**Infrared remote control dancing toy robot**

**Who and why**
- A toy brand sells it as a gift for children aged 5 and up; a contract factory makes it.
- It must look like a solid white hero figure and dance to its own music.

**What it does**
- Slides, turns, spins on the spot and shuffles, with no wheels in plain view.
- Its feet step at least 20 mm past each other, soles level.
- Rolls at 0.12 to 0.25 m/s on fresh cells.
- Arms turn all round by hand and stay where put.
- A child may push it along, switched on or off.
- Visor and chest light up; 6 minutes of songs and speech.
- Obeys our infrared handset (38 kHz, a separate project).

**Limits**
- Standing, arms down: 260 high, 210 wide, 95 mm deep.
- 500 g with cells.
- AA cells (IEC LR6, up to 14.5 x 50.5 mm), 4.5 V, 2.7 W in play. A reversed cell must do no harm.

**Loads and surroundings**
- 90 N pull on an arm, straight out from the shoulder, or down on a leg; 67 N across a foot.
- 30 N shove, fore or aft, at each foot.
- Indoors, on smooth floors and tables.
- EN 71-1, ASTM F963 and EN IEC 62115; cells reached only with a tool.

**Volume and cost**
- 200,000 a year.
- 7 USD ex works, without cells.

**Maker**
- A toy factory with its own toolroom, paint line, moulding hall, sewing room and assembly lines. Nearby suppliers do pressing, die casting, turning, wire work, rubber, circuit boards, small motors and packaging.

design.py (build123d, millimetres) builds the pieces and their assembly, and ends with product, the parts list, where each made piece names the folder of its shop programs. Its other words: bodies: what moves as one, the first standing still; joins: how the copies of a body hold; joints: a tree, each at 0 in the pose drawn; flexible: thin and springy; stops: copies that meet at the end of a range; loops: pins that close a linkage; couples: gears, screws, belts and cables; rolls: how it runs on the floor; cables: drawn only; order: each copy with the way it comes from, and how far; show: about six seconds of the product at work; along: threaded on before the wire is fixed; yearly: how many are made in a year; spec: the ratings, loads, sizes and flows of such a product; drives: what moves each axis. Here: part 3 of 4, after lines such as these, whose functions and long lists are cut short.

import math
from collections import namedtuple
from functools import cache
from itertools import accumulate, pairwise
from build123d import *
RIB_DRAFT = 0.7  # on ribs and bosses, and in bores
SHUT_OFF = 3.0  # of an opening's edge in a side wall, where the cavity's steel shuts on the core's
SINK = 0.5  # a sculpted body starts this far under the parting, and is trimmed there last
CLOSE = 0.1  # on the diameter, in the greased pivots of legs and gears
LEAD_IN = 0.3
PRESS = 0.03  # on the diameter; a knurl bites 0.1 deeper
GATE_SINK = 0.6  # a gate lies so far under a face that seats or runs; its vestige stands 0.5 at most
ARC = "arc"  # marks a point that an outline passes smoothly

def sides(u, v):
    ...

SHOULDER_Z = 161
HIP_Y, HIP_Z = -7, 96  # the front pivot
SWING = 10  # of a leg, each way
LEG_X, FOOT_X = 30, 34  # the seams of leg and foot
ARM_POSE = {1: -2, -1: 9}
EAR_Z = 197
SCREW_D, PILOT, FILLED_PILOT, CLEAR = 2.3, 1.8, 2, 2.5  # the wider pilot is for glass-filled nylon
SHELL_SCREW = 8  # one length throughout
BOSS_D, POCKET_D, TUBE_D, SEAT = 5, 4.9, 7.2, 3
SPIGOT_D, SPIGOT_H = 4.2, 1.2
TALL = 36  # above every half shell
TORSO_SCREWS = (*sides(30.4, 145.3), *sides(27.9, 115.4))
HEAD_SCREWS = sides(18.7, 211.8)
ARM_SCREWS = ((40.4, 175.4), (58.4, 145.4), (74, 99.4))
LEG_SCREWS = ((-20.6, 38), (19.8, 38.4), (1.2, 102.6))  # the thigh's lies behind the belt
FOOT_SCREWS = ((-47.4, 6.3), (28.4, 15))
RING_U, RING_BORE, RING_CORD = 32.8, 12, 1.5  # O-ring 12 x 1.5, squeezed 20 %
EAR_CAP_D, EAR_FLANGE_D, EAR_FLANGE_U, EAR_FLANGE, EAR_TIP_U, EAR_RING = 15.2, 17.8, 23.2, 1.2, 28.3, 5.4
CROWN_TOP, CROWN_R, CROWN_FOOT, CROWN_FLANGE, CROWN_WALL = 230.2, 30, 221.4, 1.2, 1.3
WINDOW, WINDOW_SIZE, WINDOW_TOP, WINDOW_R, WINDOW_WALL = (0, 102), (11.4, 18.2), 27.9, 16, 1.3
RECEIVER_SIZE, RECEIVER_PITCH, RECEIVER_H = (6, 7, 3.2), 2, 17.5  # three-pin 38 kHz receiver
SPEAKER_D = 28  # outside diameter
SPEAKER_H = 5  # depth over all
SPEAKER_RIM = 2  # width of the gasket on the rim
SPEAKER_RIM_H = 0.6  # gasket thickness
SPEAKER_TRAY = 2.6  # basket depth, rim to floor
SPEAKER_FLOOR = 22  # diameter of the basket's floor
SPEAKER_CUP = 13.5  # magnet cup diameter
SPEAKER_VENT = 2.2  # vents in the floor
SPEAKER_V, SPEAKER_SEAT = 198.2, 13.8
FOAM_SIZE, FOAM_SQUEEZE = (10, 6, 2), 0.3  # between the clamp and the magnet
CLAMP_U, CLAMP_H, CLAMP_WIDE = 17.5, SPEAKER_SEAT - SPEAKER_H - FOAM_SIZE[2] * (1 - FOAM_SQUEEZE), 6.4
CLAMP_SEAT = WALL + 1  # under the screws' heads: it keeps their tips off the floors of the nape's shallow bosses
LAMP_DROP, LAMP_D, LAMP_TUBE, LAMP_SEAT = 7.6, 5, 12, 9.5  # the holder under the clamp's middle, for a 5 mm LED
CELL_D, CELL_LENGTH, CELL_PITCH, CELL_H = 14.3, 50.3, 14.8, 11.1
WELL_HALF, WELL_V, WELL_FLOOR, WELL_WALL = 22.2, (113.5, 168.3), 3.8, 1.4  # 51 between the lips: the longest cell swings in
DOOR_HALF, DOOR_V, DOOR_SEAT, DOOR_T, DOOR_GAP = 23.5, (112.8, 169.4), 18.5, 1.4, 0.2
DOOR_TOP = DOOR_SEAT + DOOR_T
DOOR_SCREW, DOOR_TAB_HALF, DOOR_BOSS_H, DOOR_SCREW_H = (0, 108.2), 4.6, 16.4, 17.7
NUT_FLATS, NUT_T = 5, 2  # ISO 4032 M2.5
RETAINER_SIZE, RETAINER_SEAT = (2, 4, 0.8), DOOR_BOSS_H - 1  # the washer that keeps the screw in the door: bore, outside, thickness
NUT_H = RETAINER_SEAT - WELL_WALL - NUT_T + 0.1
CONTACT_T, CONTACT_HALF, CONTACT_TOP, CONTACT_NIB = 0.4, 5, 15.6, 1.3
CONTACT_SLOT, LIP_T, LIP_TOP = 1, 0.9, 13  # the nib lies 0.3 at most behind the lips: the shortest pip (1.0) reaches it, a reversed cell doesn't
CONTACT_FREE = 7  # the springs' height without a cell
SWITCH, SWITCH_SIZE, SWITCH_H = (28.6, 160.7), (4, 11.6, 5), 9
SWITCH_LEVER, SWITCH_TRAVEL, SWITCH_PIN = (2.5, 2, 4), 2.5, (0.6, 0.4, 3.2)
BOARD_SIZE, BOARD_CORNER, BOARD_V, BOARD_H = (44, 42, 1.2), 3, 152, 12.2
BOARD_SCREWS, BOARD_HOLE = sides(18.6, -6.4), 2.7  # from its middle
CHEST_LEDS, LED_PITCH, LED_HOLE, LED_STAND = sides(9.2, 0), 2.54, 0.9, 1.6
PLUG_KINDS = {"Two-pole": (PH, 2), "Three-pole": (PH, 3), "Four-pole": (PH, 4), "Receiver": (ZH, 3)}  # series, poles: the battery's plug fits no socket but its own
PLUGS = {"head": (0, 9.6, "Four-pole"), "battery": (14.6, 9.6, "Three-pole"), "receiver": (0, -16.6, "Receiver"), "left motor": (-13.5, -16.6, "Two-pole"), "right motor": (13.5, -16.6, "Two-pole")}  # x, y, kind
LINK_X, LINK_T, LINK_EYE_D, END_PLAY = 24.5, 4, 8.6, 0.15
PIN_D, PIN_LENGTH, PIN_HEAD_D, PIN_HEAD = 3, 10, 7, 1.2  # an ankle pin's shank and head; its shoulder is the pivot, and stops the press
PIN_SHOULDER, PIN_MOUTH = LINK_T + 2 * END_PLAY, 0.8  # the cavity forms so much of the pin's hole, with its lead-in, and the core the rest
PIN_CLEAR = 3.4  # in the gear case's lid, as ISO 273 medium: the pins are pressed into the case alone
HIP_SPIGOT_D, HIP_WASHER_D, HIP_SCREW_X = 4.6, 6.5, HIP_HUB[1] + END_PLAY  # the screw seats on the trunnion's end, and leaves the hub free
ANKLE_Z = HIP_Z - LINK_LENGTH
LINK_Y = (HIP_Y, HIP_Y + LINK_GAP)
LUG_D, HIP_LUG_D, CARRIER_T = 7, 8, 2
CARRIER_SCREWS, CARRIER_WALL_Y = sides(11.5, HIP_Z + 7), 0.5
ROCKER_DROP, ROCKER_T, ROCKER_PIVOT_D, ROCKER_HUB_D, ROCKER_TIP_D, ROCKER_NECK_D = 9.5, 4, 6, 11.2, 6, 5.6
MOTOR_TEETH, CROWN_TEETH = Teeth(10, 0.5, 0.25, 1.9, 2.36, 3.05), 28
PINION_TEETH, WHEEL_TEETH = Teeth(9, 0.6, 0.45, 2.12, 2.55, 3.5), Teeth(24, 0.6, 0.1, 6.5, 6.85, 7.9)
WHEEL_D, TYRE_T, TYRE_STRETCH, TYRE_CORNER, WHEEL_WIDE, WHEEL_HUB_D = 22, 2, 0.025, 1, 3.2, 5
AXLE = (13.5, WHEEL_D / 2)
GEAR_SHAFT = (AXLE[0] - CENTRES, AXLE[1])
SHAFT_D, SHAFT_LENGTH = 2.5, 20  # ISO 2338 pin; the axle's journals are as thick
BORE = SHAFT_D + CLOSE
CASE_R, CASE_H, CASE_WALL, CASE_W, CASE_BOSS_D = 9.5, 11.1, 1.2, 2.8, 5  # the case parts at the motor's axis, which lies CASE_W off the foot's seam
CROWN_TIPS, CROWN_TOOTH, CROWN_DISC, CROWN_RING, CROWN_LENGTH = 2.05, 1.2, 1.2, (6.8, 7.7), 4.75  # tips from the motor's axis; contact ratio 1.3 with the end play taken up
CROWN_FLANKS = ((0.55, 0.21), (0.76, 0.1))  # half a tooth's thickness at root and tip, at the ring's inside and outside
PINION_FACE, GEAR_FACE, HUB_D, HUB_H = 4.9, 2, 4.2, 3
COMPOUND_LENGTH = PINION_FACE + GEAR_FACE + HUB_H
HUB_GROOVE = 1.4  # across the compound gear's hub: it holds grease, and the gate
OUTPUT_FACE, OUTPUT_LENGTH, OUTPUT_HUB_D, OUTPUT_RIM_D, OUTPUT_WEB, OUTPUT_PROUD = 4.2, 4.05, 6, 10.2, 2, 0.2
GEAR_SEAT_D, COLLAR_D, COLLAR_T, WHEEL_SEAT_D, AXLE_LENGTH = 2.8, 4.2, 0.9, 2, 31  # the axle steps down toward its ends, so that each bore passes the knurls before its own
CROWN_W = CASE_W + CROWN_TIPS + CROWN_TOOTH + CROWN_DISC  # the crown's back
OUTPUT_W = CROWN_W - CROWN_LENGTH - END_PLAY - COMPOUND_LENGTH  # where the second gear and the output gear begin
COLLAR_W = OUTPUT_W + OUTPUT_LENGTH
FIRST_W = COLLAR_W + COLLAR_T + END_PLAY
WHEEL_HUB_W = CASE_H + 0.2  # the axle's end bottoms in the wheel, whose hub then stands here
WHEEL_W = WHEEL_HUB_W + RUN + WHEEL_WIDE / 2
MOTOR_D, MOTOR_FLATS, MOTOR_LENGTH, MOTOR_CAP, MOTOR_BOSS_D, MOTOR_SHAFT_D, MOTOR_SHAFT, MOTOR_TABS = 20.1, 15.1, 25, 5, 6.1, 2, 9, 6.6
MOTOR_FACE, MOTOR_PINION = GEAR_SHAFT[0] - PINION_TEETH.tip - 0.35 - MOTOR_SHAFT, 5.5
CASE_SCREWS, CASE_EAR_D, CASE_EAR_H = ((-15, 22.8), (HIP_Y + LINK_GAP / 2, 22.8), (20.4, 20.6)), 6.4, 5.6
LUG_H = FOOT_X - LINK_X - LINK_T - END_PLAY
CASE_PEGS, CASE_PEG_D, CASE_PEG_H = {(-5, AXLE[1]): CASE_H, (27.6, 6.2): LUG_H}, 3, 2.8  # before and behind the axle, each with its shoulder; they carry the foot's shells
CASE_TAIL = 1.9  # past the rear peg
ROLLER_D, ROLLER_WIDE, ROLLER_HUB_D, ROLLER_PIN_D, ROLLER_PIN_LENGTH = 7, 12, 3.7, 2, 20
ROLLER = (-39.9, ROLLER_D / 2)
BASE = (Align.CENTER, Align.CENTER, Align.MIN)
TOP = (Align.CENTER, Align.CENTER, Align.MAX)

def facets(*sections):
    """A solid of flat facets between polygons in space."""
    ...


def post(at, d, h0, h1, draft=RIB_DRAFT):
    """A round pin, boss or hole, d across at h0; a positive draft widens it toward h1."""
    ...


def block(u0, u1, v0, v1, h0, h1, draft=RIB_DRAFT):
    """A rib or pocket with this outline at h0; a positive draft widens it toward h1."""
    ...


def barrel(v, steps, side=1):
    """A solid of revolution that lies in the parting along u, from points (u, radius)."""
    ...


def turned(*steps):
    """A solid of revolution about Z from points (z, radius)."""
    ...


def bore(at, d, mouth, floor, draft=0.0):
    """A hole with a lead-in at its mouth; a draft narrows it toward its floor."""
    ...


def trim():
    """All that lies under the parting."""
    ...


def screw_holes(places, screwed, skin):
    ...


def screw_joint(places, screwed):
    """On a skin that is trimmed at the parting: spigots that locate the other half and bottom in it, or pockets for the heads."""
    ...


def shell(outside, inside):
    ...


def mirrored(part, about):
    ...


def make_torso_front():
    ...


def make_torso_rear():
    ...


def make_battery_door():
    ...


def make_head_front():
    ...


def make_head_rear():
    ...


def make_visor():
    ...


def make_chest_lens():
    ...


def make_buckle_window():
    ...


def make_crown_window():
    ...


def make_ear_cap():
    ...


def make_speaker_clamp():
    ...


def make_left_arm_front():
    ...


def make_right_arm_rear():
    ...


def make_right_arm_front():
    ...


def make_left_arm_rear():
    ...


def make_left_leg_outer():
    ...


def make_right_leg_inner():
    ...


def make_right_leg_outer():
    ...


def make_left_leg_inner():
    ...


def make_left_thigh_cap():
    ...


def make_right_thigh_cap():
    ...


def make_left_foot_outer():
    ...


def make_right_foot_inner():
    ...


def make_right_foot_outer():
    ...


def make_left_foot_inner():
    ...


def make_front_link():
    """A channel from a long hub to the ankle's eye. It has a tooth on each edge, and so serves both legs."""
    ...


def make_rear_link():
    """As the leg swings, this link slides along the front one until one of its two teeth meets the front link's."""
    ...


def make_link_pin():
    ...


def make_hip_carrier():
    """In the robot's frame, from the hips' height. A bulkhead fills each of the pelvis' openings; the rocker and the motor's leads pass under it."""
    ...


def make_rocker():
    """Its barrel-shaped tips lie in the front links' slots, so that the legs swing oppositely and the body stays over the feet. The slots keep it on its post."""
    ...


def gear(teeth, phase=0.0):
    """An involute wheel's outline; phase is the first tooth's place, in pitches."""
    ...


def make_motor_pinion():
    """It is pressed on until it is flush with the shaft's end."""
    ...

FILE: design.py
def make_crown_gear():
    top = CROWN_DISC + CROWN_TOOTH
    tooth = facets(*([(r, -root, CROWN_DISC - 0.1), (r, root, CROWN_DISC - 0.1), (r, tip, top), (r, -tip, top)] for r, (root, tip) in zip(CROWN_RING, CROWN_FLANKS)))
    with BuildPart() as wheel:
        Cylinder(CROWN_RING[1] + 0.15, CROWN_DISC, align=BASE)
        with PolarLocations(0, CROWN_TEETH, start_angle=180 / CROWN_TEETH):
            add(tooth)
        extrude(gear(PINION_TEETH), CROWN_LENGTH)
        add(bore((0, 0), BORE, CROWN_LENGTH, 0), mode=Mode.SUBTRACT)
    return wheel.part


def make_compound_gear():
    with BuildPart() as wheel:
        extrude(gear(PINION_TEETH), PINION_FACE)
        extrude(gear(WHEEL_TEETH, 0.5).moved(Pos(Z=PINION_FACE)), GEAR_FACE)
        with Locations((0, 0, COMPOUND_LENGTH)):
            Cylinder(HUB_D / 2, HUB_H, align=TOP)
        add(bore((0, 0), BORE, 0, COMPOUND_LENGTH), mode=Mode.SUBTRACT)
        add(block(-HUB_D, HUB_D, -HUB_GROOVE / 2, HUB_GROOVE / 2, COMPOUND_LENGTH - GATE_SINK, COMPOUND_LENGTH, SHUT_OFF), mode=Mode.SUBTRACT)
    return wheel.part


def make_output_gear():
    """A toothed rim on a web. Its hub is pressed against the axle's collar."""
    with BuildPart() as wheel:
        extrude(gear(WHEEL_TEETH, 0.5).moved(Pos(Z=OUTPUT_PROUD)), OUTPUT_FACE)
        add(post((0, 0), OUTPUT_RIM_D, OUTPUT_PROUD + OUTPUT_WEB, TALL), mode=Mode.SUBTRACT)
        Cylinder(OUTPUT_HUB_D / 2, OUTPUT_LENGTH, align=BASE)
        add(bore((0, 0), GEAR_SEAT_D - PRESS, OUTPUT_LENGTH, 0), mode=Mode.SUBTRACT)
    return wheel.part


def axle_steps():
    """(w, radius): a wheel's seat, a journal, the output gear's seat and its collar, the long journal that carries the first gear, and the other wheel's seat."""
    seat, journal, end = WHEEL_SEAT_D / 2, SHAFT_D / 2, AXLE_LENGTH / 2
    tail = ((WHEEL_HUB_W - LEAD_IN, journal), (WHEEL_HUB_W + 0.1, seat), (end - LEAD_IN, seat), (end, seat - LEAD_IN))
    return (*((-w, r) for w, r in tail[::-1]), (OUTPUT_W, journal), (OUTPUT_W + LEAD_IN, GEAR_SEAT_D / 2), (COLLAR_W, GEAR_SEAT_D / 2),
            (COLLAR_W, COLLAR_D / 2), (COLLAR_W + COLLAR_T, COLLAR_D / 2), (COLLAR_W + COLLAR_T, journal), *tail)


def make_axle():
    with BuildPart() as axle:
        add(turned(*axle_steps()))
    return axle.part


def wheel_bore():
    return bore((0, 0), WHEEL_SEAT_D - PRESS, WHEEL_HUB_W - WHEEL_W, AXLE_LENGTH / 2 - WHEEL_W)


def make_wheel():
    """A web with a rim, whose bead lies in the tyre. The hub stands proud toward the case, and is shut at its outer end."""
    r, w, hub = WHEEL_D / 2 - TYRE_T, WHEEL_WIDE / 2, WHEEL_HUB_D / 2
    with BuildPart() as wheel:
        with BuildSketch(Plane.XZ):
            half = ((hub, 0.7), (r - 1.4, 0.7), (r - 1.3, w), (r, w), (r, 0.7), (r + 0.5, 0.4))
            inner, outer = WHEEL_HUB_W - WHEEL_W, AXLE_LENGTH / 2 - WHEEL_W + 1
            Polygon((0, outer), (hub - 0.1, outer), *half, *((x, -y) for x, y in half[::-1]), (hub - 0.1, inner), (0, inner), align=None)
        revolve(axis=Axis.Z)
        add(wheel_bore(), mode=Mode.SUBTRACT)
    return wheel.part


def make_tyre():
    r, w = (WHEEL_D / 2 - TYRE_T) * (1 - TYRE_STRETCH), WHEEL_WIDE / 2
    with BuildPart() as tyre:
        with BuildSketch(Plane.XZ) as section:
            half = ((r + 0.6, 0.43), (r, 0.8), (r, w), (WHEEL_D / 2, w))
            Polygon(*half, *((x, -y) for x, y in half[::-1]), align=None)
            fillet(section.vertices().group_by(Axis.X)[-1], TYRE_CORNER)
        revolve(axis=Axis.Z)
    return tyre.part


def make_idler_roller():
    """Its hub stands proud at both ends, and keeps the gate's vestige off the foot."""
    r, w, hub, hole = ROLLER_D / 2, ROLLER_WIDE / 2, ROLLER_HUB_D / 2, (ROLLER_PIN_D + CLOSE) / 2
    with BuildPart() as roller:
        with BuildSketch(Plane.XZ):
            half = ((hole, w - LEAD_IN), (hole + LEAD_IN, w), (hub, w), (hub + 0.1, w - GATE_SINK), (r - 0.4, w - GATE_SINK), (r - 0.1, w - GATE_SINK - 0.3))
            Polygon(*half, (r, 0), *((x, -y) for x, y in half[::-1]), align=None)
        revolve(axis=Axis.Z)
    return roller.part


def case_h(w, lid):
    """The height, in the lid or in the case, of what lies w from the foot's seam on that side."""
    return w - CASE_W if lid else w + CASE_W


def case_body(r, nose, h):
    """The gears' room, or the wall round it: square at the motor, and round about the axle."""
    with BuildPart() as room:
        with BuildSketch(Plane.XY.offset(-SINK)):
            with Locations(AXLE):
                Circle(r)
                Rectangle(AXLE[0] - nose, 2 * r, align=(Align.MAX, Align.CENTER))
        extrude(amount=h + SINK, taper=RIB_DRAFT)
    return room.part


def motor_shape(u0, u1, grow, bevel=0.15):
    """The can's section with its flats, as far as a half holds it."""
    r, flats = MOTOR_D / 2 + grow, MOTOR_FLATS / 2 + grow + 0.07
    return barrel(AXLE[1], ((u0, 2), (u0 + 0.15, r - bevel), (u0 + 0.15 + bevel, r), (u1 - 0.15, r), (u1, 2))) & block(u0 - 1, u1 + 1, AXLE[1] - flats, AXLE[1] + flats, -1, 14, -RIB_DRAFT)


@cache
def case_outside(lid):
    nose, top, sole = MOTOR_FACE - MOTOR_LENGTH - CASE_WALL - 0.2, AXLE[1] + CASE_R, AXLE[1] - CASE_R
    side, lug, ear, (tail_u, tail_v) = case_h(CASE_H, lid), case_h(LUG_H, lid), SEAT if lid else CASE_EAR_H, max(CASE_PEGS)
    with BuildPart() as outside:
        add(case_body(CASE_R, MOTOR_FACE - 1, side))
        for y in LINK_Y:  # ankle lugs
            add(block(y - 1.8, y + 1.8, top - 0.6, ANKLE_Z, lug - 0.4, -1))
            fillet([edge for edge in outside.edges(Select.NEW) if edge.center().Z > 0], CASE_WALL / 2)
            add(post((y, ANKLE_Z), LUG_D, lug, -1))
        add(motor_shape(nose + MOTOR_CAP, MOTOR_FACE + CASE_WALL + 0.2, CASE_WALL))
        add(block(nose + 0.2, MOTOR_FACE, sole + 0.1, sole + (2.7 if lid else 1.5), -1, side - 0.1, -RIB_DRAFT))  # shuts the sole beside the motor
        if not lid:  # the case is deeper than the motor: there its sole and its end wall stand free of the cradle
            roots = outside.edges().filter_by_position(Axis.Z, MOTOR_FLATS / 2, side - 1).filter_by_position(Axis.X, nose + MOTOR_CAP + 1, MOTOR_FACE)
            fillet(roots.filter_by(Edge.is_interior), CASE_WALL / 2)
        add(motor_shape(nose, nose + MOTOR_CAP + 1, CASE_WALL - 0.5, bevel=0.8))
        add([post(at, CASE_EAR_D, ear, -1) for at in CASE_SCREWS])
        add([block(u - 2, u + 2, top - 2, v, ear - 0.1, -1) for u, v in CASE_SCREWS[:2]] + [block(tail_u - 7.6, tail_u + CASE_TAIL, tail_v - 1.7, tail_v + 1.7, lug, -1)])
        for at, face in CASE_PEGS.items():
            r, tip = CASE_PEG_D / 2, case_h(face, lid) + CASE_PEG_H
            add(turned((tip - CASE_PEG_H - 1, r), (tip - LEAD_IN, r), (tip, r - LEAD_IN)).moved(Pos(*at)))
        add(trim(), mode=Mode.SUBTRACT)
        if not lid:
            add([bore((y, ANKLE_Z), PIN_D - PRESS, lug, lug - PIN_MOUTH) for y in LINK_Y], mode=Mode.SUBTRACT)
            add(**screw_joint(CASE_SCREWS, True))
    return outside.part


@cache
def case_inside(lid):
    nose, side, lug, v = MOTOR_FACE - MOTOR_LENGTH, case_h(CASE_H, lid), case_h(LUG_H, lid), AXLE[1]
    shaft_face, axle_face = (case_h(w + END_PLAY, lid) for w in ((CROWN_W, FIRST_W + COMPOUND_LENGTH) if lid else (-OUTPUT_W, -OUTPUT_W)))
    with BuildPart() as cradle:
        add(motor_shape(nose + MOTOR_CAP - 0.4, MOTOR_FACE + 0.15, 0.05))
        fillet([edge for edge in cradle.edges() if edge.center().X > MOTOR_FACE - 0.1 and edge.center().Z > 2], CASE_WALL / 2)  # the can's edge is rounder
    with BuildPart() as inside:
        add(case_body(CASE_R - CASE_WALL, MOTOR_FACE + CASE_WALL, side - CASE_WALL))
        add([post(GEAR_SHAFT, CASE_BOSS_D, shaft_face, TALL), post(AXLE, CASE_BOSS_D, axle_face, TALL)], mode=Mode.SUBTRACT)
        if lid:
            add(post((GEAR_SHAFT[0] - CROWN_RING[0], v), 2.4, shaft_face, TALL), mode=Mode.SUBTRACT)  # backs the crown where it meshes
        floor, partition = inside.faces().sort_by(Axis.Z)[-1], inside.faces().sort_by(Axis.X)[0]
        fillet(floor.edges() + partition.edges().sort_by(Axis.Z)[1:3], CASE_WALL / 2)
        add([cradle.part, motor_shape(nose - 0.2, nose + MOTOR_CAP + 1, 0.05 - 0.5)])  # the end cap's edge is square, and so is its seat
        add(barrel(v, ((nose - 2, MOTOR_BOSS_D / 2 + 0.05), (MOTOR_FACE + 2, MOTOR_BOSS_D / 2 + 0.05))))
        add(block(nose - 2.2, nose + 1, v - 1.3, v + 1.3, MOTOR_TABS + 0.7, -SINK, SHUT_OFF))  # for the terminals
        add(trim(), mode=Mode.SUBTRACT)
        add([bore(GEAR_SHAFT, SHAFT_D + (CLOSE / 2 if lid else -PRESS), shaft_face, case_h(SHAFT_LENGTH / 2, lid) + END_PLAY * lid), bore(AXLE, BORE, axle_face, side + 0.1)])
        add([post((y, ANKLE_Z), PIN_CLEAR, lug, 0) if lid else bore((y, ANKLE_Z), PIN_D - PRESS, 0, lug - PIN_MOUTH) for y in LINK_Y])
        add(screw_holes(CASE_SCREWS, False, None) if lid else [bore(at, PILOT, -SPIGOT_H, CASE_EAR_H + 0.5, RIB_DRAFT) for at in CASE_SCREWS])
    return inside.part


def make_gear_case():
    return mirrored(shell(case_outside(False), case_inside(False)), Plane.XY)


def make_gear_case_lid():
    return shell(case_outside(True), case_inside(True))


def make_main_board():
    with BuildPart() as board:
        with BuildSketch():
            RectangleRounded(*BOARD_SIZE[:2], BOARD_CORNER)
            with Locations(*BOARD_SCREWS):
                Circle(BOARD_HOLE / 2, mode=Mode.SUBTRACT)
            with Locations(*CHEST_LEDS), GridLocations(LED_PITCH, 0, 2, 1):
                Circle(LED_HOLE / 2, mode=Mode.SUBTRACT)
            for x, y, kind in PLUGS.values():
                series, poles = PLUG_KINDS[kind]
                with Locations((x, y)), GridLocations(series.pitch, 0, poles, 1):
                    Circle(series.hole / 2, mode=Mode.SUBTRACT)
        extrude(amount=BOARD_SIZE[2])
    return board.part


# ---- Bought parts

def make_screw(d, length, head_d, head, pointed=True, washer=0):
    with BuildPart() as screw:
        tip = ((-length, d / 9), (0.8 * d - length, d / 2)) if pointed else ((-length, d / 2 - 0.3), (0.3 - length, d / 2))
        collar = ((0, washer / 2), (0.5, washer / 2), (0.5, head_d / 2)) if washer else ((0, head_d / 2),)
        add(turned(*tip, (0, d / 2), *collar, (head * 0.5, head_d / 2), (head * 0.85, head_d * 0.43, ARC), (head, head_d / 3)))
        with BuildSketch(Plane.XY.offset(head)):
            Rectangle(head_d * 0.55, 0.5)
            Rectangle(0.5, head_d * 0.55)
        extrude(amount=-head * 0.55, mode=Mode.SUBTRACT)
    return screw.part


def make_door_nut():
    with BuildPart() as nut:
        with BuildSketch():
            RegularPolygon(NUT_FLATS / 2, 6, major_radius=False, rotation=30)
            Circle(2.5 / 2, mode=Mode.SUBTRACT)
        extrude(amount=NUT_T)
    return nut.part


def make_shaft(d, length):
    with BuildPart() as shaft:
        Cylinder(d / 2, length, align=BASE)
        chamfer(shaft.edges().filter_by(GeomType.CIRCLE), 0.2)
    return shaft.part


def make_friction_ring():
    with BuildPart() as ring_:
        Torus((RING_BORE + RING_CORD) / 2, RING_CORD / 2)
    return ring_.part


def make_motor():
    """From the can's front; the terminals lie along x."""
    with BuildPart() as motor:
        for shrink, length in ((0, MOTOR_LENGTH - MOTOR_CAP), (1, MOTOR_LENGTH)):
            with BuildSketch():
                Circle((MOTOR_D - shrink) / 2)
                Rectangle(MOTOR_D + 1, MOTOR_FLATS - shrink, mode=Mode.INTERSECT)
            extrude(amount=-length)
        fillet(motor.faces().sort_by(Axis.Z)[-1].outer_wire().edges(), 0.9)
        Cylinder(MOTOR_BOSS_D / 2, 1.6, align=BASE)
        Cylinder(MOTOR_SHAFT_D / 2 + 0.02, 5.2, mode=Mode.SUBTRACT)
        with Locations((0, 0, -MOTOR_LENGTH)):
            Cylinder(MOTOR_BOSS_D / 2, 1.5, align=TOP)
            with Locations(*sides(MOTOR_TABS, 0)):
                Box(0.4, 2, 3, align=TOP)
    return motor.part


def make_motor_shaft():
    with BuildPart() as shaft:
        with Locations((0, 0, MOTOR_SHAFT)):
            Cylinder(MOTOR_SHAFT_D / 2, MOTOR_SHAFT + 2.5, align=TOP)
        chamfer(shaft.edges().group_by(Axis.Z)[-1], 0.2)
    return shaft.part


def make_capacitor():
    """A ceramic disc whose leads lie on the motor's terminals; in the motor's frame."""
    with BuildPart() as capacitor:
        with Locations((0, 0, -MOTOR_LENGTH - 2.7)):
            with Locations((0, 3.6)):
                Cylinder(2, 1.8)
            with Locations((0, 1.2)):
                Box(2 * MOTOR_TABS + 1, 0.4, 0.4)
            with Locations(*sides(1.2, 1.9)):
                Box(0.4, 1.2, 0.4)
            Box(2, 2.9, 1, mode=Mode.SUBTRACT)
    return capacitor.part


def make_foam_pad():
    """As it is before the clamp squeezes it."""
    with BuildPart() as pad:
        Box(*FOAM_SIZE, align=TOP)
    return pad.part


def make_screw_retainer():
    """As it is before the screw stretches it."""
    with BuildPart() as washer:
        Cylinder(RETAINER_SIZE[1] / 2, RETAINER_SIZE[2], align=BASE)
        Cylinder(RETAINER_SIZE[0] / 2, RETAINER_SIZE[2], align=BASE, mode=Mode.SUBTRACT)
    return washer.part


def make_speaker_basket():
    a, b, g = SPEAKER_D / 2 - SPEAKER_RIM - 0.8, SPEAKER_FLOOR / 2, -SPEAKER_RIM_H
    with BuildPart() as basket:
        with BuildSketch(Plane.XZ):  # 0.5 mm sheet, pressed to a tray with a flat rim
            with BuildLine():
                Polyline((0, -SPEAKER_TRAY), (b, -SPEAKER_TRAY), (a, g), (SPEAKER_D / 2, g), (SPEAKER_D / 2, g - 0.5), (a + 0.5, g - 0.5), (b + 0.4, -SPEAKER_TRAY - 0.5), (0, -SPEAKER_TRAY - 0.5), close=True)
            make_face()
        revolve(axis=Axis.Z)
        with PolarLocations((SPEAKER_CUP + SPEAKER_FLOOR) / 4, 6):
            Cylinder(SPEAKER_VENT / 2, 100, mode=Mode.SUBTRACT)
        with Locations((0, 0, -SPEAKER_H)):
            Cylinder(SPEAKER_CUP / 2, SPEAKER_H - SPEAKER_TRAY, align=(Align.CENTER, Align.CENTER, Align.MIN))  # the magnet in its cup
        fillet(basket.edges().group_by(Axis.Z)[0], 0.5)
    return basket.part


def make_speaker_cone():
    a, g, c = SPEAKER_D / 2 - SPEAKER_RIM, -SPEAKER_RIM_H, SPEAKER_CUP * 0.36
    roll, low = 0.07 * SPEAKER_D, -SPEAKER_TRAY + 0.6
    with BuildPart() as cone:
        with BuildSketch(Plane.XZ):  # rim, roll, cone and dome: one curve drawn twice, 0.25 mm apart
            with BuildLine():
                for up in (0, 0.25):
                    Line((a - 0.02, g + up), (a - 0.8, g + up))
                    ThreePointArc((a - 0.8, g + up), (a - 0.8 - roll / 2, g + up + 0.1 * roll), (a - 0.8 - roll, g + up))
                    Line((a - 0.8 - roll, g + up), (c, low + up))
                    ThreePointArc((c, low + up), (c / 2, low + up + 0.19 * c), (0, low + up + 0.25 * c))
                Line((a - 0.02, g), (a - 0.02, g + 0.25))
                Line((0, low + 0.25 * c), (0, low + 0.25 * c + 0.25))
            make_face()
        revolve(axis=Axis.Z)
    return cone.part


def make_speaker_gasket():
    with BuildPart() as gasket:
        Cylinder(SPEAKER_D / 2, SPEAKER_RIM_H, align=(Align.CENTER, Align.CENTER, Align.MAX))
        Cylinder(SPEAKER_D / 2 - SPEAKER_RIM, SPEAKER_RIM_H, align=(Align.CENTER, Align.CENTER, Align.MAX), mode=Mode.SUBTRACT)
    return gasket.part


def make_speaker_terminals():
    wide = (SPEAKER_FLOOR - SPEAKER_CUP) / 2 - 0.6
    with BuildPart() as terminals:
        with Locations((0, -(SPEAKER_FLOOR + SPEAKER_CUP) / 4, -SPEAKER_TRAY - 0.5)):
            Box(SPEAKER_CUP * 0.38, wide, 0.6, align=(Align.CENTER, Align.CENTER, Align.MAX))
        with Locations((-SPEAKER_CUP * 0.1, -(SPEAKER_FLOOR + SPEAKER_CUP) / 4, -SPEAKER_TRAY - 1.1), (SPEAKER_CUP * 0.1, -(SPEAKER_FLOOR + SPEAKER_CUP) / 4, -SPEAKER_TRAY - 1.1)):
            Cylinder(min(wide, SPEAKER_CUP * 0.2) * 0.4, 0.2, align=(Align.CENTER, Align.CENTER, Align.MAX))  # solder
    return terminals.part


def make_led(d):
    """From the back of its flange."""
    with BuildPart() as led:
        add(turned((0, d / 2 + 0.4), (1, d / 2 + 0.4), (1, d / 2), (1.22 * d, d / 2), (1.57 * d, 0.35 * d, ARC), (1.72 * d, d / 20)))
        with Locations(*sides(LED_PITCH / 2, 0)):
            Box(0.5, 0.5, 4, align=TOP)
    return led.part


def socket_outline(series, poles, inset):
    """A JST socket's outline about its row of pins, with the notch or rib that keys the plug."""
    long, wide = series.size[0] + poles * series.pitch - 2 * inset, series.size[1] - 2 * inset
    with BuildSketch() as outline:
        with Locations((0, series.offset)):
            Rectangle(long, wide)
            if inset:
                Rectangle((poles - 1) * series.pitch - 1, series.size[1] / 2, align=(Align.CENTER, Align.MIN))
    return outline.sketch


def make_socket(series, poles):
    """From the board's face."""
    with BuildPart() as socket:
        extrude(socket_outline(series, poles, 0), series.size[2])
        extrude(socket_outline(series, poles, 0.5).moved(Pos(Z=series.floor)), series.size[2], mode=Mode.SUBTRACT)
        with GridLocations(series.pitch, 0, poles, 1):
            Box(0.5, 0.5, series.tail, align=TOP)
    return socket.part


def make_plug(series, poles):
    """As it sits in its socket."""
    with BuildPart() as plug:
        extrude(socket_outline(series, poles, 0.49).moved(Pos(Z=series.floor)), series.top - series.floor)
        extrude(socket_outline(series, poles, 0).moved(Pos(Z=series.top)), 0.6 * (series.size[2] - series.top))
    return plug.part


def make_receiver():
    """From its back; the three leads are bent to the rear."""
    wide, high, deep = RECEIVER_SIZE
    with BuildPart() as receiver:
        Box(wide, high, deep, align=BASE)
        add(turned((deep - 0.1, 2), (deep + 1.3, 1.4, ARC), (deep + 1.9, 0.2)))
        with Locations((0, 0.4 - high / 2)), GridLocations(RECEIVER_PITCH, 0, 3, 1):
            Box(0.5, 0.4, 5, align=TOP)
    return receiver.part


def make_switch():
    """From the face that its pins leave; the lever slides along x."""
    wide, long, high = SWITCH_SIZE
    with BuildPart() as switch:
        Box(long - 0.4, wide - 0.4, high, align=BASE)
        with Locations((0, 0, high)):
            Box(long, wide, high - 0.8, align=TOP)  # the steel frame
            Box(SWITCH_LEVER[0] + SWITCH_TRAVEL + 0.2, SWITCH_LEVER[1] + 0.2, 2, mode=Mode.SUBTRACT)
        with GridLocations(SWITCH_TRAVEL, 0, 3, 1):
            Box(*SWITCH_PIN, align=TOP)
    return switch.part


def make_switch_lever():
    with BuildPart() as lever:
        with Locations((-SWITCH_TRAVEL / 2, 0, SWITCH_SIZE[2] - 0.95)):
            Box(*SWITCH_LEVER[:2], SWITCH_LEVER[2] + 0.95, align=BASE)
    return lever.part


def make_cell():
    with BuildPart() as cell:
        add(turned((0, CELL_D / 2 - 0.4), (0.5, CELL_D / 2), (CELL_LENGTH - 1.7, CELL_D / 2), (CELL_LENGTH - 1.2, CELL_D / 2 - 0.4), (CELL_LENGTH - 1.2, 2.55), (CELL_LENGTH, 2.55)))
    return cell.part

def make_contact(*poles):
    """A plated steel plate for AA cells, from the first pole at its back: a nib for plus, a conical spring for minus, barbs at its edges; one with a single pole has a solder tag."""
    long, low, high = (len(poles) - 1) * CELL_PITCH, WELL_FLOOR - CELL_H, CONTACT_TOP - CELL_H
    squeezed = WELL_V[1] - WELL_V[0] - CELL_LENGTH - CONTACT_T - CONTACT_NIB
    with BuildPart() as contact:
        add(block(-CONTACT_HALF, long + CONTACT_HALF, low, high, 0, CONTACT_T, 0))
        add([block(u - 0.4, u + 0.4, low + 1, low + 4, CONTACT_T, CONTACT_SLOT - 0.04, 0) for u in (0.4 - CONTACT_HALF, long + CONTACT_HALF - 0.4)])
        if not long:
            add(block(-1.5, 1.5, low - 4, low, 0.1, CONTACT_T, 0))
        for k, pole in enumerate(poles):
            if pole == "+":
                steps = (CONTACT_T, 2.2), (CONTACT_T + CONTACT_NIB, 1.5)
            else:
                rise = (squeezed - CONTACT_T) / 4
                steps = [point for j in range(4) for r in [3.4 - 0.5 * j] for point in ((CONTACT_T + j * rise, r - 0.2), (CONTACT_T + (j + 0.5) * rise, r), (CONTACT_T + (j + 1) * rise, r - 0.2))]
            add(turned(*steps).moved(Pos(k * CELL_PITCH, 0)))
    return contact.part


# ---- Places

FRONT = Location(Plane.XZ)  # u = x, v = z, h = -y
REAR = Location(Plane((0, 0, 0), (-1, 0, 0), (0, 1, 0)))  # u = -x, v = z, h = y
FLIP = Rot(180, 0, 0)
HANDS = {"left": 1, "right": -1}


def across(x, way=1):
    """A frame at x whose h runs along +x (u = y) or along -x (u = -y); v = z."""
    return Location(Plane((x, 0, 0), (0, way, 0), (way, 0, 0)))


def along_x(x, at, way=1):
    return Pos(0, *at) * across(x, way)


def arm(side):
    return Pos(Z=SHOULDER_Z) * Rot(ARM_POSE[side], 0, 0) * Pos(Z=-SHOULDER_Z)


def in_case(side, at, w, way=1):
    return along_x(side * FOOT_X + w, at, way)


def motor_place(side):
    return Location(Plane((side * FOOT_X + CASE_W, MOTOR_FACE, AXLE[1]), (-1, 0, 0), (0, 1, 0)))


def contact_place(u, top):
    """At the well's top or bottom wall; a second pole lies at the middle cell."""
    return REAR * Location(Plane((u, WELL_V[top], CELL_H), (1 if top else -1, 0, 0), (0, -1 if top else 1, 0)))


BOARD = REAR * Pos(0, BOARD_V, -BOARD_H)
SOCKETS = {kind: [BOARD * Pos(x, y, BOARD_SIZE[2]) for x, y, its_kind in PLUGS.values() if its_kind == kind] for kind in PLUG_KINDS}
CLAMP = REAR * Pos(0, SPEAKER_V, CLAMP_H) * Rot(0, 180, 0)
LAMP = CLAMP * Pos(0, -LAMP_DROP, LAMP_SEAT - 1)
SPEAKER = REAR * Pos(0, SPEAKER_V, SPEAKER_SEAT) * Rot(0, 0, 180)
RECEIVER = FRONT * Pos(*WINDOW, RECEIVER_H)
SWITCH_PLACE = REAR * Pos(*SWITCH, SWITCH_H) * Rot(0, 0, -90)
CELL_START = WELL_V[1] - CONTACT_T - CONTACT_NIB - CELL_LENGTH, WELL_V[0] + CONTACT_T + CONTACT_NIB + CELL_LENGTH  # minus ends: plus up, plus down
HALF_TURN = Rot(0, 0, 180)

if __name__ == "__main__":
    ear_cap, front_link, rear_link, pin, cell = make_ear_cap(), make_front_link(), make_rear_link(), make_link_pin(), make_cell()
    shaft, roller_pin, hip_screw = make_shaft(SHAFT_D, SHAFT_LENGTH), make_shaft(ROLLER_PIN_D, ROLLER_PIN_LENGTH), make_screw(SCREW_D, SHELL_SCREW, 4.2, 1.9, washer=HIP_WASHER_D)
    case, lid, motor, motor_shaft, capacitor = make_gear_case(), make_gear_case_lid(), make_motor(), make_motor_shaft(), make_capacitor()
    motor_pinion, crown, compound, output = make_motor_pinion(), make_crown_gear(), make_compound_gear(), make_output_gear()
    axle, wheel, tyre, roller = make_axle(), make_wheel(), make_tyre(), make_idler_roller()
    screw = make_screw(SCREW_D, SHELL_SCREW, 4.4, 1.9)
    friction_ring, chest_led = make_friction_ring(), make_led(3)
    sockets, plugs = ({kind: make(*sizes) for kind, sizes in PLUG_KINDS.items()} for make in (make_socket, make_plug))
    assembly = Compound(children=[
        FRONT * make_torso_front(),  # Torso front-1
        REAR * make_torso_rear(),  # Torso rear-1
        REAR * make_battery_door(),  # Battery door-1
        FRONT * make_chest_lens(),  # Chest lens-1
        FRONT * make_buckle_window(),  # Buckle window-1
        FRONT * make_head_front(),  # Head front-1
        REAR * make_head_rear(),  # Head rear-1
        FRONT * make_visor(),  # Visor-1
        Pos(Z=CROWN_FOOT) * make_crown_window(),  # Crown window-1
        *[along_x(s * EAR_FLANGE_U, (0, EAR_Z), s) * ear_cap for s in (1, -1)],  # Ear cap
        SPEAKER * make_speaker_basket(),  # Speaker basket-1
        SPEAKER * make_speaker_cone(),  # Speaker cone-1
        SPEAKER * make_speaker_gasket(),  # Speaker gasket-1
        SPEAKER * make_speaker_terminals(),  # Speaker terminals-1
        CLAMP * make_speaker_clamp(),  # Speaker clamp-1
        CLAMP * make_foam_pad(),  # Foam pad-1
        LAMP * make_led(LAMP_D),  # Head LED-1
        BOARD * make_main_board(),  # Main board-1
        *[BOARD * Pos(*at, -LED_STAND) * FLIP * chest_led for at in CHEST_LEDS],  # Chest LED
        *[place * sockets["Two-pole"] for place in SOCKETS["Two-pole"]],  # Two-pole socket
        *[place * plugs["Two-pole"] for place in SOCKETS["Two-pole"]],  # Two-pole plug
        SOCKETS["Three-pole"][0] * sockets["Three-pole"],  # Three-pole socket-1
        SOCKETS["Three-pole"][0] * plugs["Three-pole"],  # Three-pole plug-1
        SOCKETS["Four-pole"][0] * sockets["Four-pole"],  # Four-pole socket-1
        SOCKETS["Four-pole"][0] * plugs["Four-pole"],  # Four-pole plug-1
        SOCKETS["Receiver"][0] * sockets["Receiver"],  # Receiver socket-1
        SOCKETS["Receiver"][0] * plugs["Receiver"],  # Receiver plug-1
        RECEIVER * make_receiver(),  # Infrared receiver-1
        SWITCH_PLACE * make_switch(),  # Slide switch-1
        SWITCH_PLACE * make_switch_lever(),  # Switch lever-1
        contact_place(CELL_PITCH, True) * make_contact("+"),  # Plus contact-1
        contact_place(-CELL_PITCH, False) * make_contact("-"),  # Minus contact-1
        contact_place(-CELL_PITCH, True) * make_contact("+", "-"),  # Bridge contact-1
        contact_place(CELL_PITCH, False) * make_contact("-", "+"),  # Return contact-1
        *[REAR * Pos(k * CELL_PITCH, CELL_START[k == 0], CELL_H) * Rot(-90 if k else 90, 0, 0) * cell for k in (-1, 0, 1)],  # Cell
        REAR * Pos(*DOOR_SCREW, NUT_H) * make_door_nut(),  # Door nut-1
        REAR * Pos(*DOOR_SCREW, RETAINER_SEAT) * make_screw_retainer(),  # Screw retainer-1
        REAR * Pos(*DOOR_SCREW, DOOR_SCREW_H) * make_screw(2.5, 6, 5, 2.1, pointed=False),  # Door screw-1
        arm(1) * FRONT * make_left_arm_front(),  # Left arm front-1
        arm(1) * REAR * make_left_arm_rear(),  # Left arm rear-1
        arm(-1) * FRONT * make_right_arm_front(),  # Right arm front-1
        arm(-1) * REAR * make_right_arm_rear(),  # Right arm rear-1
        *[along_x(s * RING_U, (0, SHOULDER_Z)) * friction_ring for s in (1, -1)],  # Friction ring
        Pos(Z=HIP_Z) * make_hip_carrier(),  # Hip carrier-1
        Pos(0, HIP_Y, HIP_Z - ROCKER_DROP) * make_rocker(),  # Rocker-1
        *[along_x(s * LINK_X, (LINK_Y[0], HIP_Z), s) * front_link for s in (1, -1)],  # Front link
        *[along_x(x, (LINK_Y[1], HIP_Z)) * rear_link for x in (LINK_X, -LINK_X - LINK_T)],  # Rear link
        *[along_x(s * HIP_SCREW_X, (HIP_Y, HIP_Z), s) * hip_screw for s in (1, -1)],  # Hip screw
        *[along_x(s * (LINK_X - END_PLAY), (y, ANKLE_Z), -s) * pin for s in (1, -1) for y in LINK_Y],  # Link pin
        across(LEG_X) * make_left_leg_outer(),  # Left leg outer-1
        across(LEG_X, -1) * make_left_leg_inner(),  # Left leg inner-1
        across(-LEG_X, -1) * make_right_leg_outer(),  # Right leg outer-1
        across(-LEG_X) * make_right_leg_inner(),  # Right leg inner-1
        across(LEG_X) * make_left_thigh_cap(),  # Left thigh cap-1
        across(-LEG_X, -1) * make_right_thigh_cap(),  # Right thigh cap-1
        across(FOOT_X) * make_left_foot_outer(),  # Left foot outer-1
        across(FOOT_X, -1) * make_left_foot_inner(),  # Left foot inner-1
        across(-FOOT_X, -1) * make_right_foot_outer(),  # Right foot outer-1
        across(-FOOT_X) * make_right_foot_inner(),  # Right foot inner-1
        *[across(s * FOOT_X + CASE_W) * case for s in (1, -1)],  # Gear case
        *[across(s * FOOT_X + CASE_W) * lid for s in (1, -1)],  # Gear case lid
        *[motor_place(s) * motor for s in (1, -1)],  # Motor
        *[motor_place(s) * motor_shaft for s in (1, -1)],  # Motor shaft
        *[motor_place(s) * capacitor for s in (1, -1)],  # Capacitor
        *[motor_place(s) * Pos(Z=MOTOR_SHAFT - MOTOR_PINION) * motor_pinion for s in (1, -1)],  # Motor pinion
        *[in_case(s, GEAR_SHAFT, CROWN_W, -1) * HALF_TURN * crown for s in (1, -1)],  # Crown gear
        *[place * compound for s in (1, -1) for place in (in_case(s, AXLE, FIRST_W) * HALF_TURN, in_case(s, GEAR_SHAFT, OUTPUT_W))],  # Compound gear
        *[in_case(s, AXLE, OUTPUT_W) * output for s in (1, -1)],  # Output gear
        *[in_case(s, GEAR_SHAFT, -SHAFT_LENGTH / 2) * shaft for s in (1, -1)],  # Gear shaft
        *[in_case(s, ROLLER, -ROLLER_PIN_LENGTH / 2) * roller_pin for s in (1, -1)],  # Shaft
        *[in_case(s, AXLE, 0) * axle for s in (1, -1)],  # Axle
        *[in_case(s, AXLE, way * WHEEL_W, way) * wheel for s in (1, -1) for way in (1, -1)],  # Wheel
        *[in_case(s, AXLE, way * WHEEL_W) * tyre for s in (1, -1) for way in (1, -1)],  # Tyre
        *[in_case(s, ROLLER, 0) * roller for s in (1, -1)],  # Idler roller
        *[REAR * Pos(*at, SEAT) * screw for at in TORSO_SCREWS + HEAD_SCREWS],  # Shell screw
        *[arm(s) * REAR * Pos(-s * u, v, SEAT) * screw for s in (1, -1) for u, v in ARM_SCREWS],  # Shell screw
        *[along_x(s * (LEG_X - SEAT), at, -s) * screw for s in (1, -1) for at in LEG_SCREWS],  # Shell screw
        *[along_x(s * (FOOT_X - SEAT), at, -s) * screw for s in (1, -1) for at in FOOT_SCREWS],  # Shell screw
        *[REAR * Pos(*at, CARRIER_WALL_Y + CARRIER_T) * screw for at in CARRIER_SCREWS],  # Shell screw
        *[in_case(s, at, CASE_W + SEAT) * screw for s in (1, -1) for at in CASE_SCREWS],  # Shell screw
        *[CLAMP * Pos(*at, CLAMP_SEAT) * screw for at in sides(CLAMP_U, 0)],  # Shell screw
        *[BOARD * Pos(*at, BOARD_SIZE[2]) * screw for at in BOARD_SCREWS],  # Shell screw
    ])


# ---- The product

def made(material, finish, *names, **more):
    return {name: {"folder": name.lower().replace(" ", "_"), "material": material, "finish": finish, **more} for name in names}


def copies(name, *numbers):
    return [f"{name}-{n}" for n in numbers]


def connectors(half):
    return [f"{kind} {half}-{n}" for kind, places in SOCKETS.items() for n in range(1, len(places) + 1)]


def spot(place, *point):
    return [round(c, 2) for c in (place * Pos(*point)).position]


def put(names, way, travel, **more):
    return {"put": [names] if isinstance(names, str) else names, "from": way, "travel": travel, **more}


X, Y, Z = [1, 0, 0], [0, 1, 0], [0, 0, 1]
RIGHT, AHEAD, BELOW = [-1, 0, 0], [0, -1, 0], [0, 0, -1]
MOTOR = "small brushed DC motor 130, 6 V, 12500 rpm"
LOUDSPEAKER = "small loudspeaker 28 x 5, 8 ohm, 0.5 W"
SLIDE_SWITCH = "slide switch SPDT, 11.6 x 4, 2.5 mm travel, lever 4"
SPRING = f"minus spring {CONTACT_FREE} free"
CROWN_RATIO, STAGE_RATIO = CROWN_TEETH / MOTOR_TEETH.count, WHEEL_TEETH.count / PINION_TEETH.count
RATIO = CROWN_RATIO * STAGE_RATIO ** 3
MOTOR_RATED, MOTOR_PEAK, MOTOR_RPM, GEAR_EFFICIENCY = 0.0005, 0.0009, 7600, 0.7  # N m and rpm at 4.5 V, where it idles at 9400 rpm; the peak is at the board's limit of 0.32 A

bodies, joins, joints, stops, loops, couples, drives, order, cables = {"torso": ["Torso front-1"], "switch lever": ["Switch lever-1"], "rocker": ["Rocker-1"]}, [], [], [], [], [], [], [], []
joints += [{"name": "switch", "type": "slide", "on": "torso", "moves": "switch lever", "at": spot(SWITCH_PLACE, 0, 0, SWITCH_SIZE[2]), "axis": Z, "range": [-SWITCH_TRAVEL, 0], "holds_by": ["Slide switch-1", "Switch lever-1"]},
           {"name": "rocker", "type": "hinge", "on": "torso", "moves": "rocker", "at": [0, HIP_Y, HIP_Z - ROCKER_DROP], "axis": Z}]

for n, (hand, s) in enumerate(HANDS.items(), 1):
    Hand, out, inward = hand.title(), [s, 0, 0], [-s, 0, 0]
    pair, three = (2 * n - 1, 2 * n), (3 * n - 2, 3 * n - 1, 3 * n)
    one = lambda name: f"{name}-{n}"
    front_link, rear_link, gear_shaft, roller_shaft, cap = *map(one, ("Front link", "Rear link", "Gear shaft", "Shaft")), f"{Hand} thigh cap-1"
    (first, second), ankle_pins, wheels, tyres = (copies(name, *pair) for name in ("Compound gear", "Link pin", "Wheel", "Tyre"))
    arm_screws, leg_screws, foot_screws, case_screws = (copies("Shell screw", *(k + start for k in ks)) for ks, start in ((three, 6), (three, 12), (pair, 18), (three, 24)))
    arm_halves, leg_halves, foot_halves = ([f"{Hand} {limb} {half}-1" for half in halves] for limb, halves in (("arm", ("front", "rear")), ("leg", ("outer", "inner")), ("foot", ("outer", "inner"))))
    bodies |= {f"{hand} arm": [*arm_halves, *arm_screws, one("Friction ring")],
               f"{hand} leg": [front_link, *leg_halves, *leg_screws, cap], f"{hand} rear link": [rear_link],
               f"{hand} foot": [*foot_halves, *foot_screws, one("Gear case"), one("Gear case lid"), *case_screws, *ankle_pins, one("Motor"), one("Capacitor"), gear_shaft, roller_shaft],
               f"{hand} wheels": [one("Axle"), one("Output gear"), *wheels, *tyres], f"{hand} roller": [one("Idler roller")],
               f"{hand} second gear": [second], f"{hand} first gear": [first], f"{hand} crown": [one("Crown gear")], f"{hand} rotor": [one("Motor shaft"), one("Motor pinion")]}
    # Axle and ankle pins are knurled where they are pressed in, and the tyres are stretched over the wheels' beads. The ankle pins pass freely through the case's lid.
    joins += [[one("Motor pinion"), one("Motor shaft"), "press"], [one("Output gear"), one("Axle"), "press"], [gear_shaft, one("Gear case"), "press"], [one("Capacitor"), one("Motor"), "solder"],
              *([w, one("Axle"), "press"] for w in wheels), *([t, w, "press"] for t, w in zip(tyres, wheels)), [cap, leg_halves[0], "glue"],
              *([p, one("Gear case"), "press"] for p in ankle_pins)]

    def hinge(name, base, moves, x, at, **more):
        return {"name": f"{hand} {name}", "type": "hinge", "on": base, "moves": f"{hand} {moves}", "at": [s * x, *at], "axis": X, **more}

    foot, link_x = f"{hand} foot", LINK_X + LINK_T / 2
    # The shoulders turn all round, by hand. The hips have no drive of their own: the feet's wheels swing them, and the gears' drag holds them.
    joints += [hinge("shoulder", "torso", "arm", RING_U, (0, SHOULDER_Z), holds_by=[one("Friction ring"), "Torso front-1"]),
               hinge("hip", "torso", "leg", link_x, (HIP_Y, HIP_Z), **({"range": [-SWING, SWING], "holds_by": "load"} if s > 0 else {})),
               hinge("rear hip", "torso", "rear link", link_x, (LINK_Y[1], HIP_Z)),
               hinge("ankle", f"{hand} leg", "foot", link_x, (HIP_Y, ANKLE_Z)),
               hinge("wheels", foot, "wheels", FOOT_X, AXLE), hinge("roller", foot, "roller", FOOT_X, ROLLER),
               hinge("second gear", foot, "second gear", FOOT_X, GEAR_SHAFT), hinge("first gear", foot, "first gear", FOOT_X, AXLE), hinge("crown", foot, "crown", FOOT_X, GEAR_SHAFT),
               hinge("rotor", foot, "rotor", FOOT_X + s * CASE_W, (MOTOR_FACE, AXLE[1]), axis=Y)]
    loops += [{"between": [f"{hand} rear link", foot], "at": [s * link_x, LINK_Y[1], ANKLE_Z], "axis": X},
              {"type": "slot", "between": [f"{hand} leg", "rocker"], "at": [s * link_x, HIP_Y, HIP_Z - ROCKER_DROP], "axis": X, "along": [s * ROCKER_DROP / link_x, 0, 1]}]
    couples += [{"follows": f"{hand} {follows}", "drive": f"{hand} {drive}", "ratio": ratio, "between": between} for follows, drive, ratio, between in (
        ("second gear", "wheels", -STAGE_RATIO, [second, one("Output gear")]), ("first gear", "second gear", -STAGE_RATIO, [first, second]),
        ("crown", "first gear", -STAGE_RATIO, [one("Crown gear"), first]), ("rotor", "crown", CROWN_RATIO, [one("Motor pinion"), one("Crown gear")]))]
    drives += [{"joint": f"{hand} wheels", "by": [one("Motor"), one("Motor shaft")], "rated": round(MOTOR_RATED * RATIO * GEAR_EFFICIENCY, 3),
                "peak": round(MOTOR_PEAK * RATIO * GEAR_EFFICIENCY, 3), "speed": round(MOTOR_RPM * 6 / RATIO)}]
    order += [
        {"group": f"{hand} motor", "steps": [{"put": [one("Motor"), one("Motor shaft")]}, put(one("Motor pinion"), Y, 10), put(one("Capacitor"), Z, 10)]},
        *({"group": f"{hand} wheel {k}", "steps": [{"put": [w]}, put(t, X, 8)]} for k, (w, t) in enumerate(zip(wheels, tyres), 1)),
        {"group": f"{hand} axle", "steps": [{"put": [one("Axle")]}, put(one("Output gear"), RIGHT, 15)]},
        {"group": f"{hand} leg", "steps": [  # the case lies open, and each gear drops on a shaft that already stands in it
            {"put": [one("Gear case")]}, put(gear_shaft, X, 35), put(f"@{hand} axle", X, 35), put(second, X, 25), put(first, X, 25), put(f"@{hand} motor", X, 30), put(one("Crown gear"), X, 25),
            put(one("Gear case lid"), X, 20), put(case_screws, X, 20), put(f"@{hand} wheel 1", X, 10), put(f"@{hand} wheel 2", RIGHT, 10),
            put([front_link, rear_link], inward, 25), put(ankle_pins, inward, 20),
            put(foot_halves[0], out, 25), put(roller_shaft, inward, 30), put(one("Idler roller"), inward, 30), put(foot_halves[1], inward, 25), put(foot_screws, inward, 30),
            put(leg_halves[1], inward, 30), put(leg_halves[0], out, 35), put(leg_screws, inward, 30)]},
        {"group": f"{hand} arm", "steps": [{"put": [arm_halves[0]]}, put(arm_halves[1], spot(Rot(ARM_POSE[s], 0, 0), 0, 1, 0), 20), put(arm_screws, spot(Rot(ARM_POSE[s], 0, 0), 0, 1, 0), 30),
                                           {"put": [one("Friction ring")], "in_place": "opened"}]}]  # it is stretched over the journal's flange

stops += [{"joint": "left hip", "at": at, "between": ["Front link-1", "Rear link-1"]} for at in (SWING, -SWING)]  # the right leg's links meet likewise
CONTACTS = ["Plus contact-1", "Minus contact-1", "Bridge contact-1", "Return contact-1"]
joins += [["Head front-1", "Visor-1", "stake"], ["Torso front-1", "Chest lens-1", "stake"], ["Torso front-1", "Buckle window-1", "stake"], ["Infrared receiver-1", "Buckle window-1", "glue"],
          ["Head LED-1", "Speaker clamp-1", "glue"], *([led, "Main board-1", "solder"] for led in copies("Chest LED", 1, 2)),
          ["Torso rear-1", "Slide switch-1", "stake"], ["Torso rear-1", "Door nut-1", "stake"], *([name, "Main board-1", "solder"] for name in connectors("socket")),
          ["Foam pad-1", "Speaker clamp-1", "glue"],  # it is self-adhesive
          *([contact, "Torso rear-1", "press"] for contact in CONTACTS),  # their barbs bite into the slots
          *([*pair, "press"] for pair in zip(connectors("plug"), connectors("socket")))]  # a friction lock, which fingers undo
order += [
    {"group": "hips", "steps": [{"put": ["Hip carrier-1"]}, put("Rocker-1", BELOW, 15), put("@left leg", X, 25), put("Hip screw-1", X, 15), put("Left thigh cap-1", X, 15),
                                put("@right leg", RIGHT, 25), put("Hip screw-2", RIGHT, 15), put("Right thigh cap-1", RIGHT, 15)]},  # the legs slide on by hand
    {"group": "board", "steps": [{"put": ["Main board-1"]}, put(copies("Chest LED", 1, 2), AHEAD, 10), put(connectors("socket"), Y, 10)]},
    {"group": "buckle", "steps": [{"put": ["Buckle window-1"]}, put("Infrared receiver-1", Y, 15)]},
    {"group": "back", "steps": [{"put": ["Torso rear-1"]}, put(CONTACTS, Y, 25), put("Door nut-1", AHEAD, 20), put(["Slide switch-1", "Switch lever-1"], AHEAD, 25)]},
    {"group": "lamp", "steps": [{"put": ["Speaker clamp-1"]}, put(["Head LED-1", "Foam pad-1"], Y, 20)]},
    {"group": "nape", "steps": [{"put": ["Head rear-1"]}, put([f"Speaker {part}-1" for part in ("basket", "cone", "gasket", "terminals")], AHEAD, 20), put("@lamp", AHEAD, 20), put(copies("Shell screw", 31, 32), AHEAD, 25)]},
    {"group": "face", "steps": [{"put": ["Head front-1"]}, put("Visor-1", Y, 35), put(["Crown window-1", "Ear cap-1", "Ear cap-2"], Y, 25)]},
    {"put": ["Torso front-1"]}, put("Chest lens-1", Y, 35), put("@buckle", Y, 35), put("@board", Y, 30), put(copies("Shell screw", 33, 34), Y, 25),
    put("@hips", Y, 60), put(copies("Shell screw", 23, 24), Y, 25), put("@left arm", Y, 30), put("@right arm", Y, 30),
    put(connectors("plug"), Y, 15),  # the back and the nape lie beside the front on their leads, which are folded in as each is shut
    put("@back", Y, 30), put(copies("Shell screw", 1, 2, 3, 4), Y, 30),
    put("@face", AHEAD, 45), put("@nape", Y, 30), put(copies("Shell screw", 5, 6), Y, 30), put(copies("Cell", 1, 2, 3), Y, 25), put("Screw retainer-1", Y, 10),
    {"put": ["Battery door-1"], "turn": {"at": [0, DOOR_TOP, DOOR_V[1]], "axis": X, "angle": 10}, "path": [[0, 0, -3], [0, 20, 0]]}, put("Door screw-1", Y, 15)]


# Supply: three AA cells in series give 4.5 V, 0.6 A in play and 0.9 A with both motors blocked. From the board's socket J1, plus goes through a MOSFET against
# reversed cells, a 0.75 A resettable fuse and a second MOSFET, which cuts everything off. The slide switch, the only stop, is rated 0.2 A: it only ties that
# MOSFET's gate to minus. MOSFET bridges (3 A) drive the left motor through J2 and the right through J3 (0.2 A running). The controller chops each at 0.32 A, so
# that the robot starts and brakes at 1.4 m/s2 at most and its rollers, which lift at 1.6, stay down; at rest the motors are open, and a child can push it along.
# The motors then feed the rail, and a 5.6 V Zener diode holds it down, with or without cells.
# A regulator gives 3.3 V to the controller, to a 2 MB flash with 8 minutes of songs and speech, and to the infrared receiver on J5. A third bridge drives the
# speaker (0.5 W), and a MOSFET the head's LED, both on J4; the chest's two red LEDs are on the board itself.
# All leads are 28 AWG. All but the one from the switch to the minus contact are soldered at one end and in plugs at the board: JST ZH on J5, and JST PH on the others. There are no brakes, encoders or fans.
WIRE_D, WIRE_BEND = 0.9, 3.2


def on(link, *points):
    return [[link, [round(c, 2) for c in at], way] for at, way in points]


def lead(colour, through):
    return {"d": WIRE_D, "finish": f"{colour} plastic", "through": through}


def from_plug(name, pole, turn):
    """A lead's first points: out of its plug toward the battery well, and up (1) or down (-1) in front of it."""
    u, v, kind = PLUGS[name]
    series, poles = PLUG_KINDS[kind]
    x, y, z = spot(BOARD, u + (pole - (poles - 1) / 2) * series.pitch, v, BOARD_SIZE[2] + series.top)
    return on("torso", ([x, y, z], Y), ([x, y + WIRE_BEND, z + turn * WIRE_BEND], [0, 0, turn]))


for hand, s in HANDS.items():
    for pole, (colour, side) in enumerate((("red", 1), ("black", -1))):  # over the carrier, out at the hip, between the links, down the leg and along the motor
        apart, x, tab = 0.6 * side, s * FOOT_X, s * FOOT_X + CASE_W + side * MOTOR_TABS
        last = ((([x - 7, -39.4, 9.2], [1, -0.6, -0.1]), ([tab - 4, -41, 9.4], X), ([tab - 0.2, -37.4, 10.6], [0.2, 1, 0.3])) if side > 0 else
                (([tab - 4, -36.4, 11.8], [1, -0.7, -0.3]), ([tab - 0.2, -37.2, AXLE[1]], X)))
        cables.append(lead(colour, from_plug(f"{hand} motor", pole, -1)
                           + on("torso", ([s * 7 + apart, 0.2, 115], BELOW), ([s * 6 + apart, 7, 108.6], [0, 1, -0.4]), ([s * 4 + apart, 14.4, 96], BELOW),
                                ([s * 9, 10 + apart * s, 90], [s, -0.9, -0.2]), ([s * 17, 4.8 + apart * s, 88.4], [s, -0.5, -0.3]))
                           + on(f"{hand} leg", ([s * 25.4, 1.15 + apart * s, 85], [s, 0, -0.5]), ([s * 33, 2 + apart * s, 74], BELOW), ([x + apart, 2, 48], BELOW), ([x + apart, -7, 35], [0, -1, -0.5]))
                           + on(f"{hand} foot", ([x - 6 + apart, -16.4, 27 - apart], [-0.6, -0.4, -1]), ([x - 10, -21.4, 19 - 1.5 * apart], [-0.3, -1, -0.9]), ([x - 11, -30, 12.6 - 1.6 * side], [0, -1, -0.3]), *last)))
# The leads to the nape have a loop of 40 in the head, and those to the back are 90 to 100 long and lie folded before the battery well: each half can be laid aside.
for pole, colour, side in ((0, "white", 1), (3, "blue", -1)):  # through the neck, and into the back of the LED's holder
    x, y, z = spot(LAMP, side * LED_PITCH / 2, 0, -4)
    cables.append(lead(colour, from_plug("head", pole, 1) + on("torso", ([side * 9.6, -2, 184], Z), ([side * 14, -5, 206], Z), ([side * 13.4, -1.4, 209.8], Y), ([side * 12.6, 2.2, 206], BELOW), ([side * 10, 2, 194.4], BELOW),
                                                               ([side * 9, 5.6, 190.4], Y), ([side * 4.7, 9, z - 0.2], [-side, 0, 0]), ([x, y + 2, z], AHEAD), ([x, y, z], AHEAD))))
for pole, side in ((1, 1), (2, -1)):
    end = spot(SPEAKER, side * SPEAKER_CUP / 10, -(SPEAKER_FLOOR + SPEAKER_CUP) / 4, -SPEAKER_TRAY - 1.3)
    cables.append(lead("yellow", from_plug("head", pole, 1) + on("torso", ([side * 6, -1, 186], Z), ([side * 11, -9, 210], [0, -0.4, 1]), ([side * 7, -12, 215], [-side, 0, 0]), ([side * 2.6, -7, 213], [0, 1, -0.4]), (end, Y))))
for pole, colour in enumerate(("red", "black", "green")):  # facing its lens, the receiver's leads are signal, minus and plus from the left
    end = spot(RECEIVER, (1 - pole) * RECEIVER_PITCH, 0.4 - RECEIVER_SIZE[1] / 2, -5)
    cables.append(lead(colour, from_plug("receiver", pole, -1) + on("torso", ([end[0], -3, 109], BELOW), (end, AHEAD))))
PLUS_TAG, MINUS_TAG = (spot(contact_place(u, top), 0, WELL_FLOOR - CELL_H - 4, CONTACT_T / 2) for u, top in ((CELL_PITCH, True), (-CELL_PITCH, False)))
SWITCH_PINS = [spot(SWITCH_PLACE, x, 0, -SWITCH_PIN[2]) for x in (0, SWITCH_TRAVEL)]
cables += [lead("red", from_plug("battery", 0, -1) + on("torso", ([-8, 0.2, 154], X), ([21, 0.2, 154], X), ([26.4, 0.8, 160], Z), ([21, 1.6, 166], RIGHT), ([-8, 1.6, 166], RIGHT), (PLUS_TAG, [-1, -0.4, 0.4]))),
           lead("black", from_plug("battery", 1, -1) + on("torso", ([-8, 0.2, 150], X), ([15, 0.2, 150], X), ([20.6, 0, 143], BELOW), ([19.6, -6, 121], [0, -0.5, -1]), ([17, -9.6, 113], [-0.4, 0, -1]),
                                                          ([15.2, -5.4, 109.6], Y), (MINUS_TAG, [0, 0.5, 1]))),
           lead("white", from_plug("battery", 2, -1) + on("torso", ([-17.4, -1, 145], BELOW), ([-17.4, -5.6, 122], BELOW), ([-19.2, -2.7, 118.4], [-0.6, 1, 0]), ([-21, 0.2, 122], Z), ([-21, 0.2, 150], Z),
                                                          ([-25, 0.2, 160.6], [-1, 0.2, 0.4]), (SWITCH_PINS[0], Y))),
           lead("black", on("torso", (SWITCH_PINS[1], [0.3, -1, -0.2]), ([-25.4, 1.6, 153], [0.6, 0, -1]), ([-8, 1.6, 134], [1, 0, -0.7]), ([9, 1.6, 121], [1, 0, -1]), ([MINUS_TAG[0] - 1.1, 1.2, MINUS_TAG[2] + 0.1], [0.4, 0, -1])))]

product = {
    "name": "Infrared dancing toy robot",
    "yearly": 200000,
    "pieces": {
        **made("ABS", "white plastic", "Battery door", "Head rear", "Speaker clamp", *(f"{hand.title()} {limb}" for hand in HANDS for limb in ("arm front", "arm rear", "leg outer", "leg inner", "thigh cap"))),
        **made("ABS", "white plastic", "Torso front", "Torso rear", "Head front", set=True),
        **made("ABS", "black plastic", "Wheel", *(f"{hand.title()} foot {half}" for hand in HANDS for half in ("outer", "inner"))),
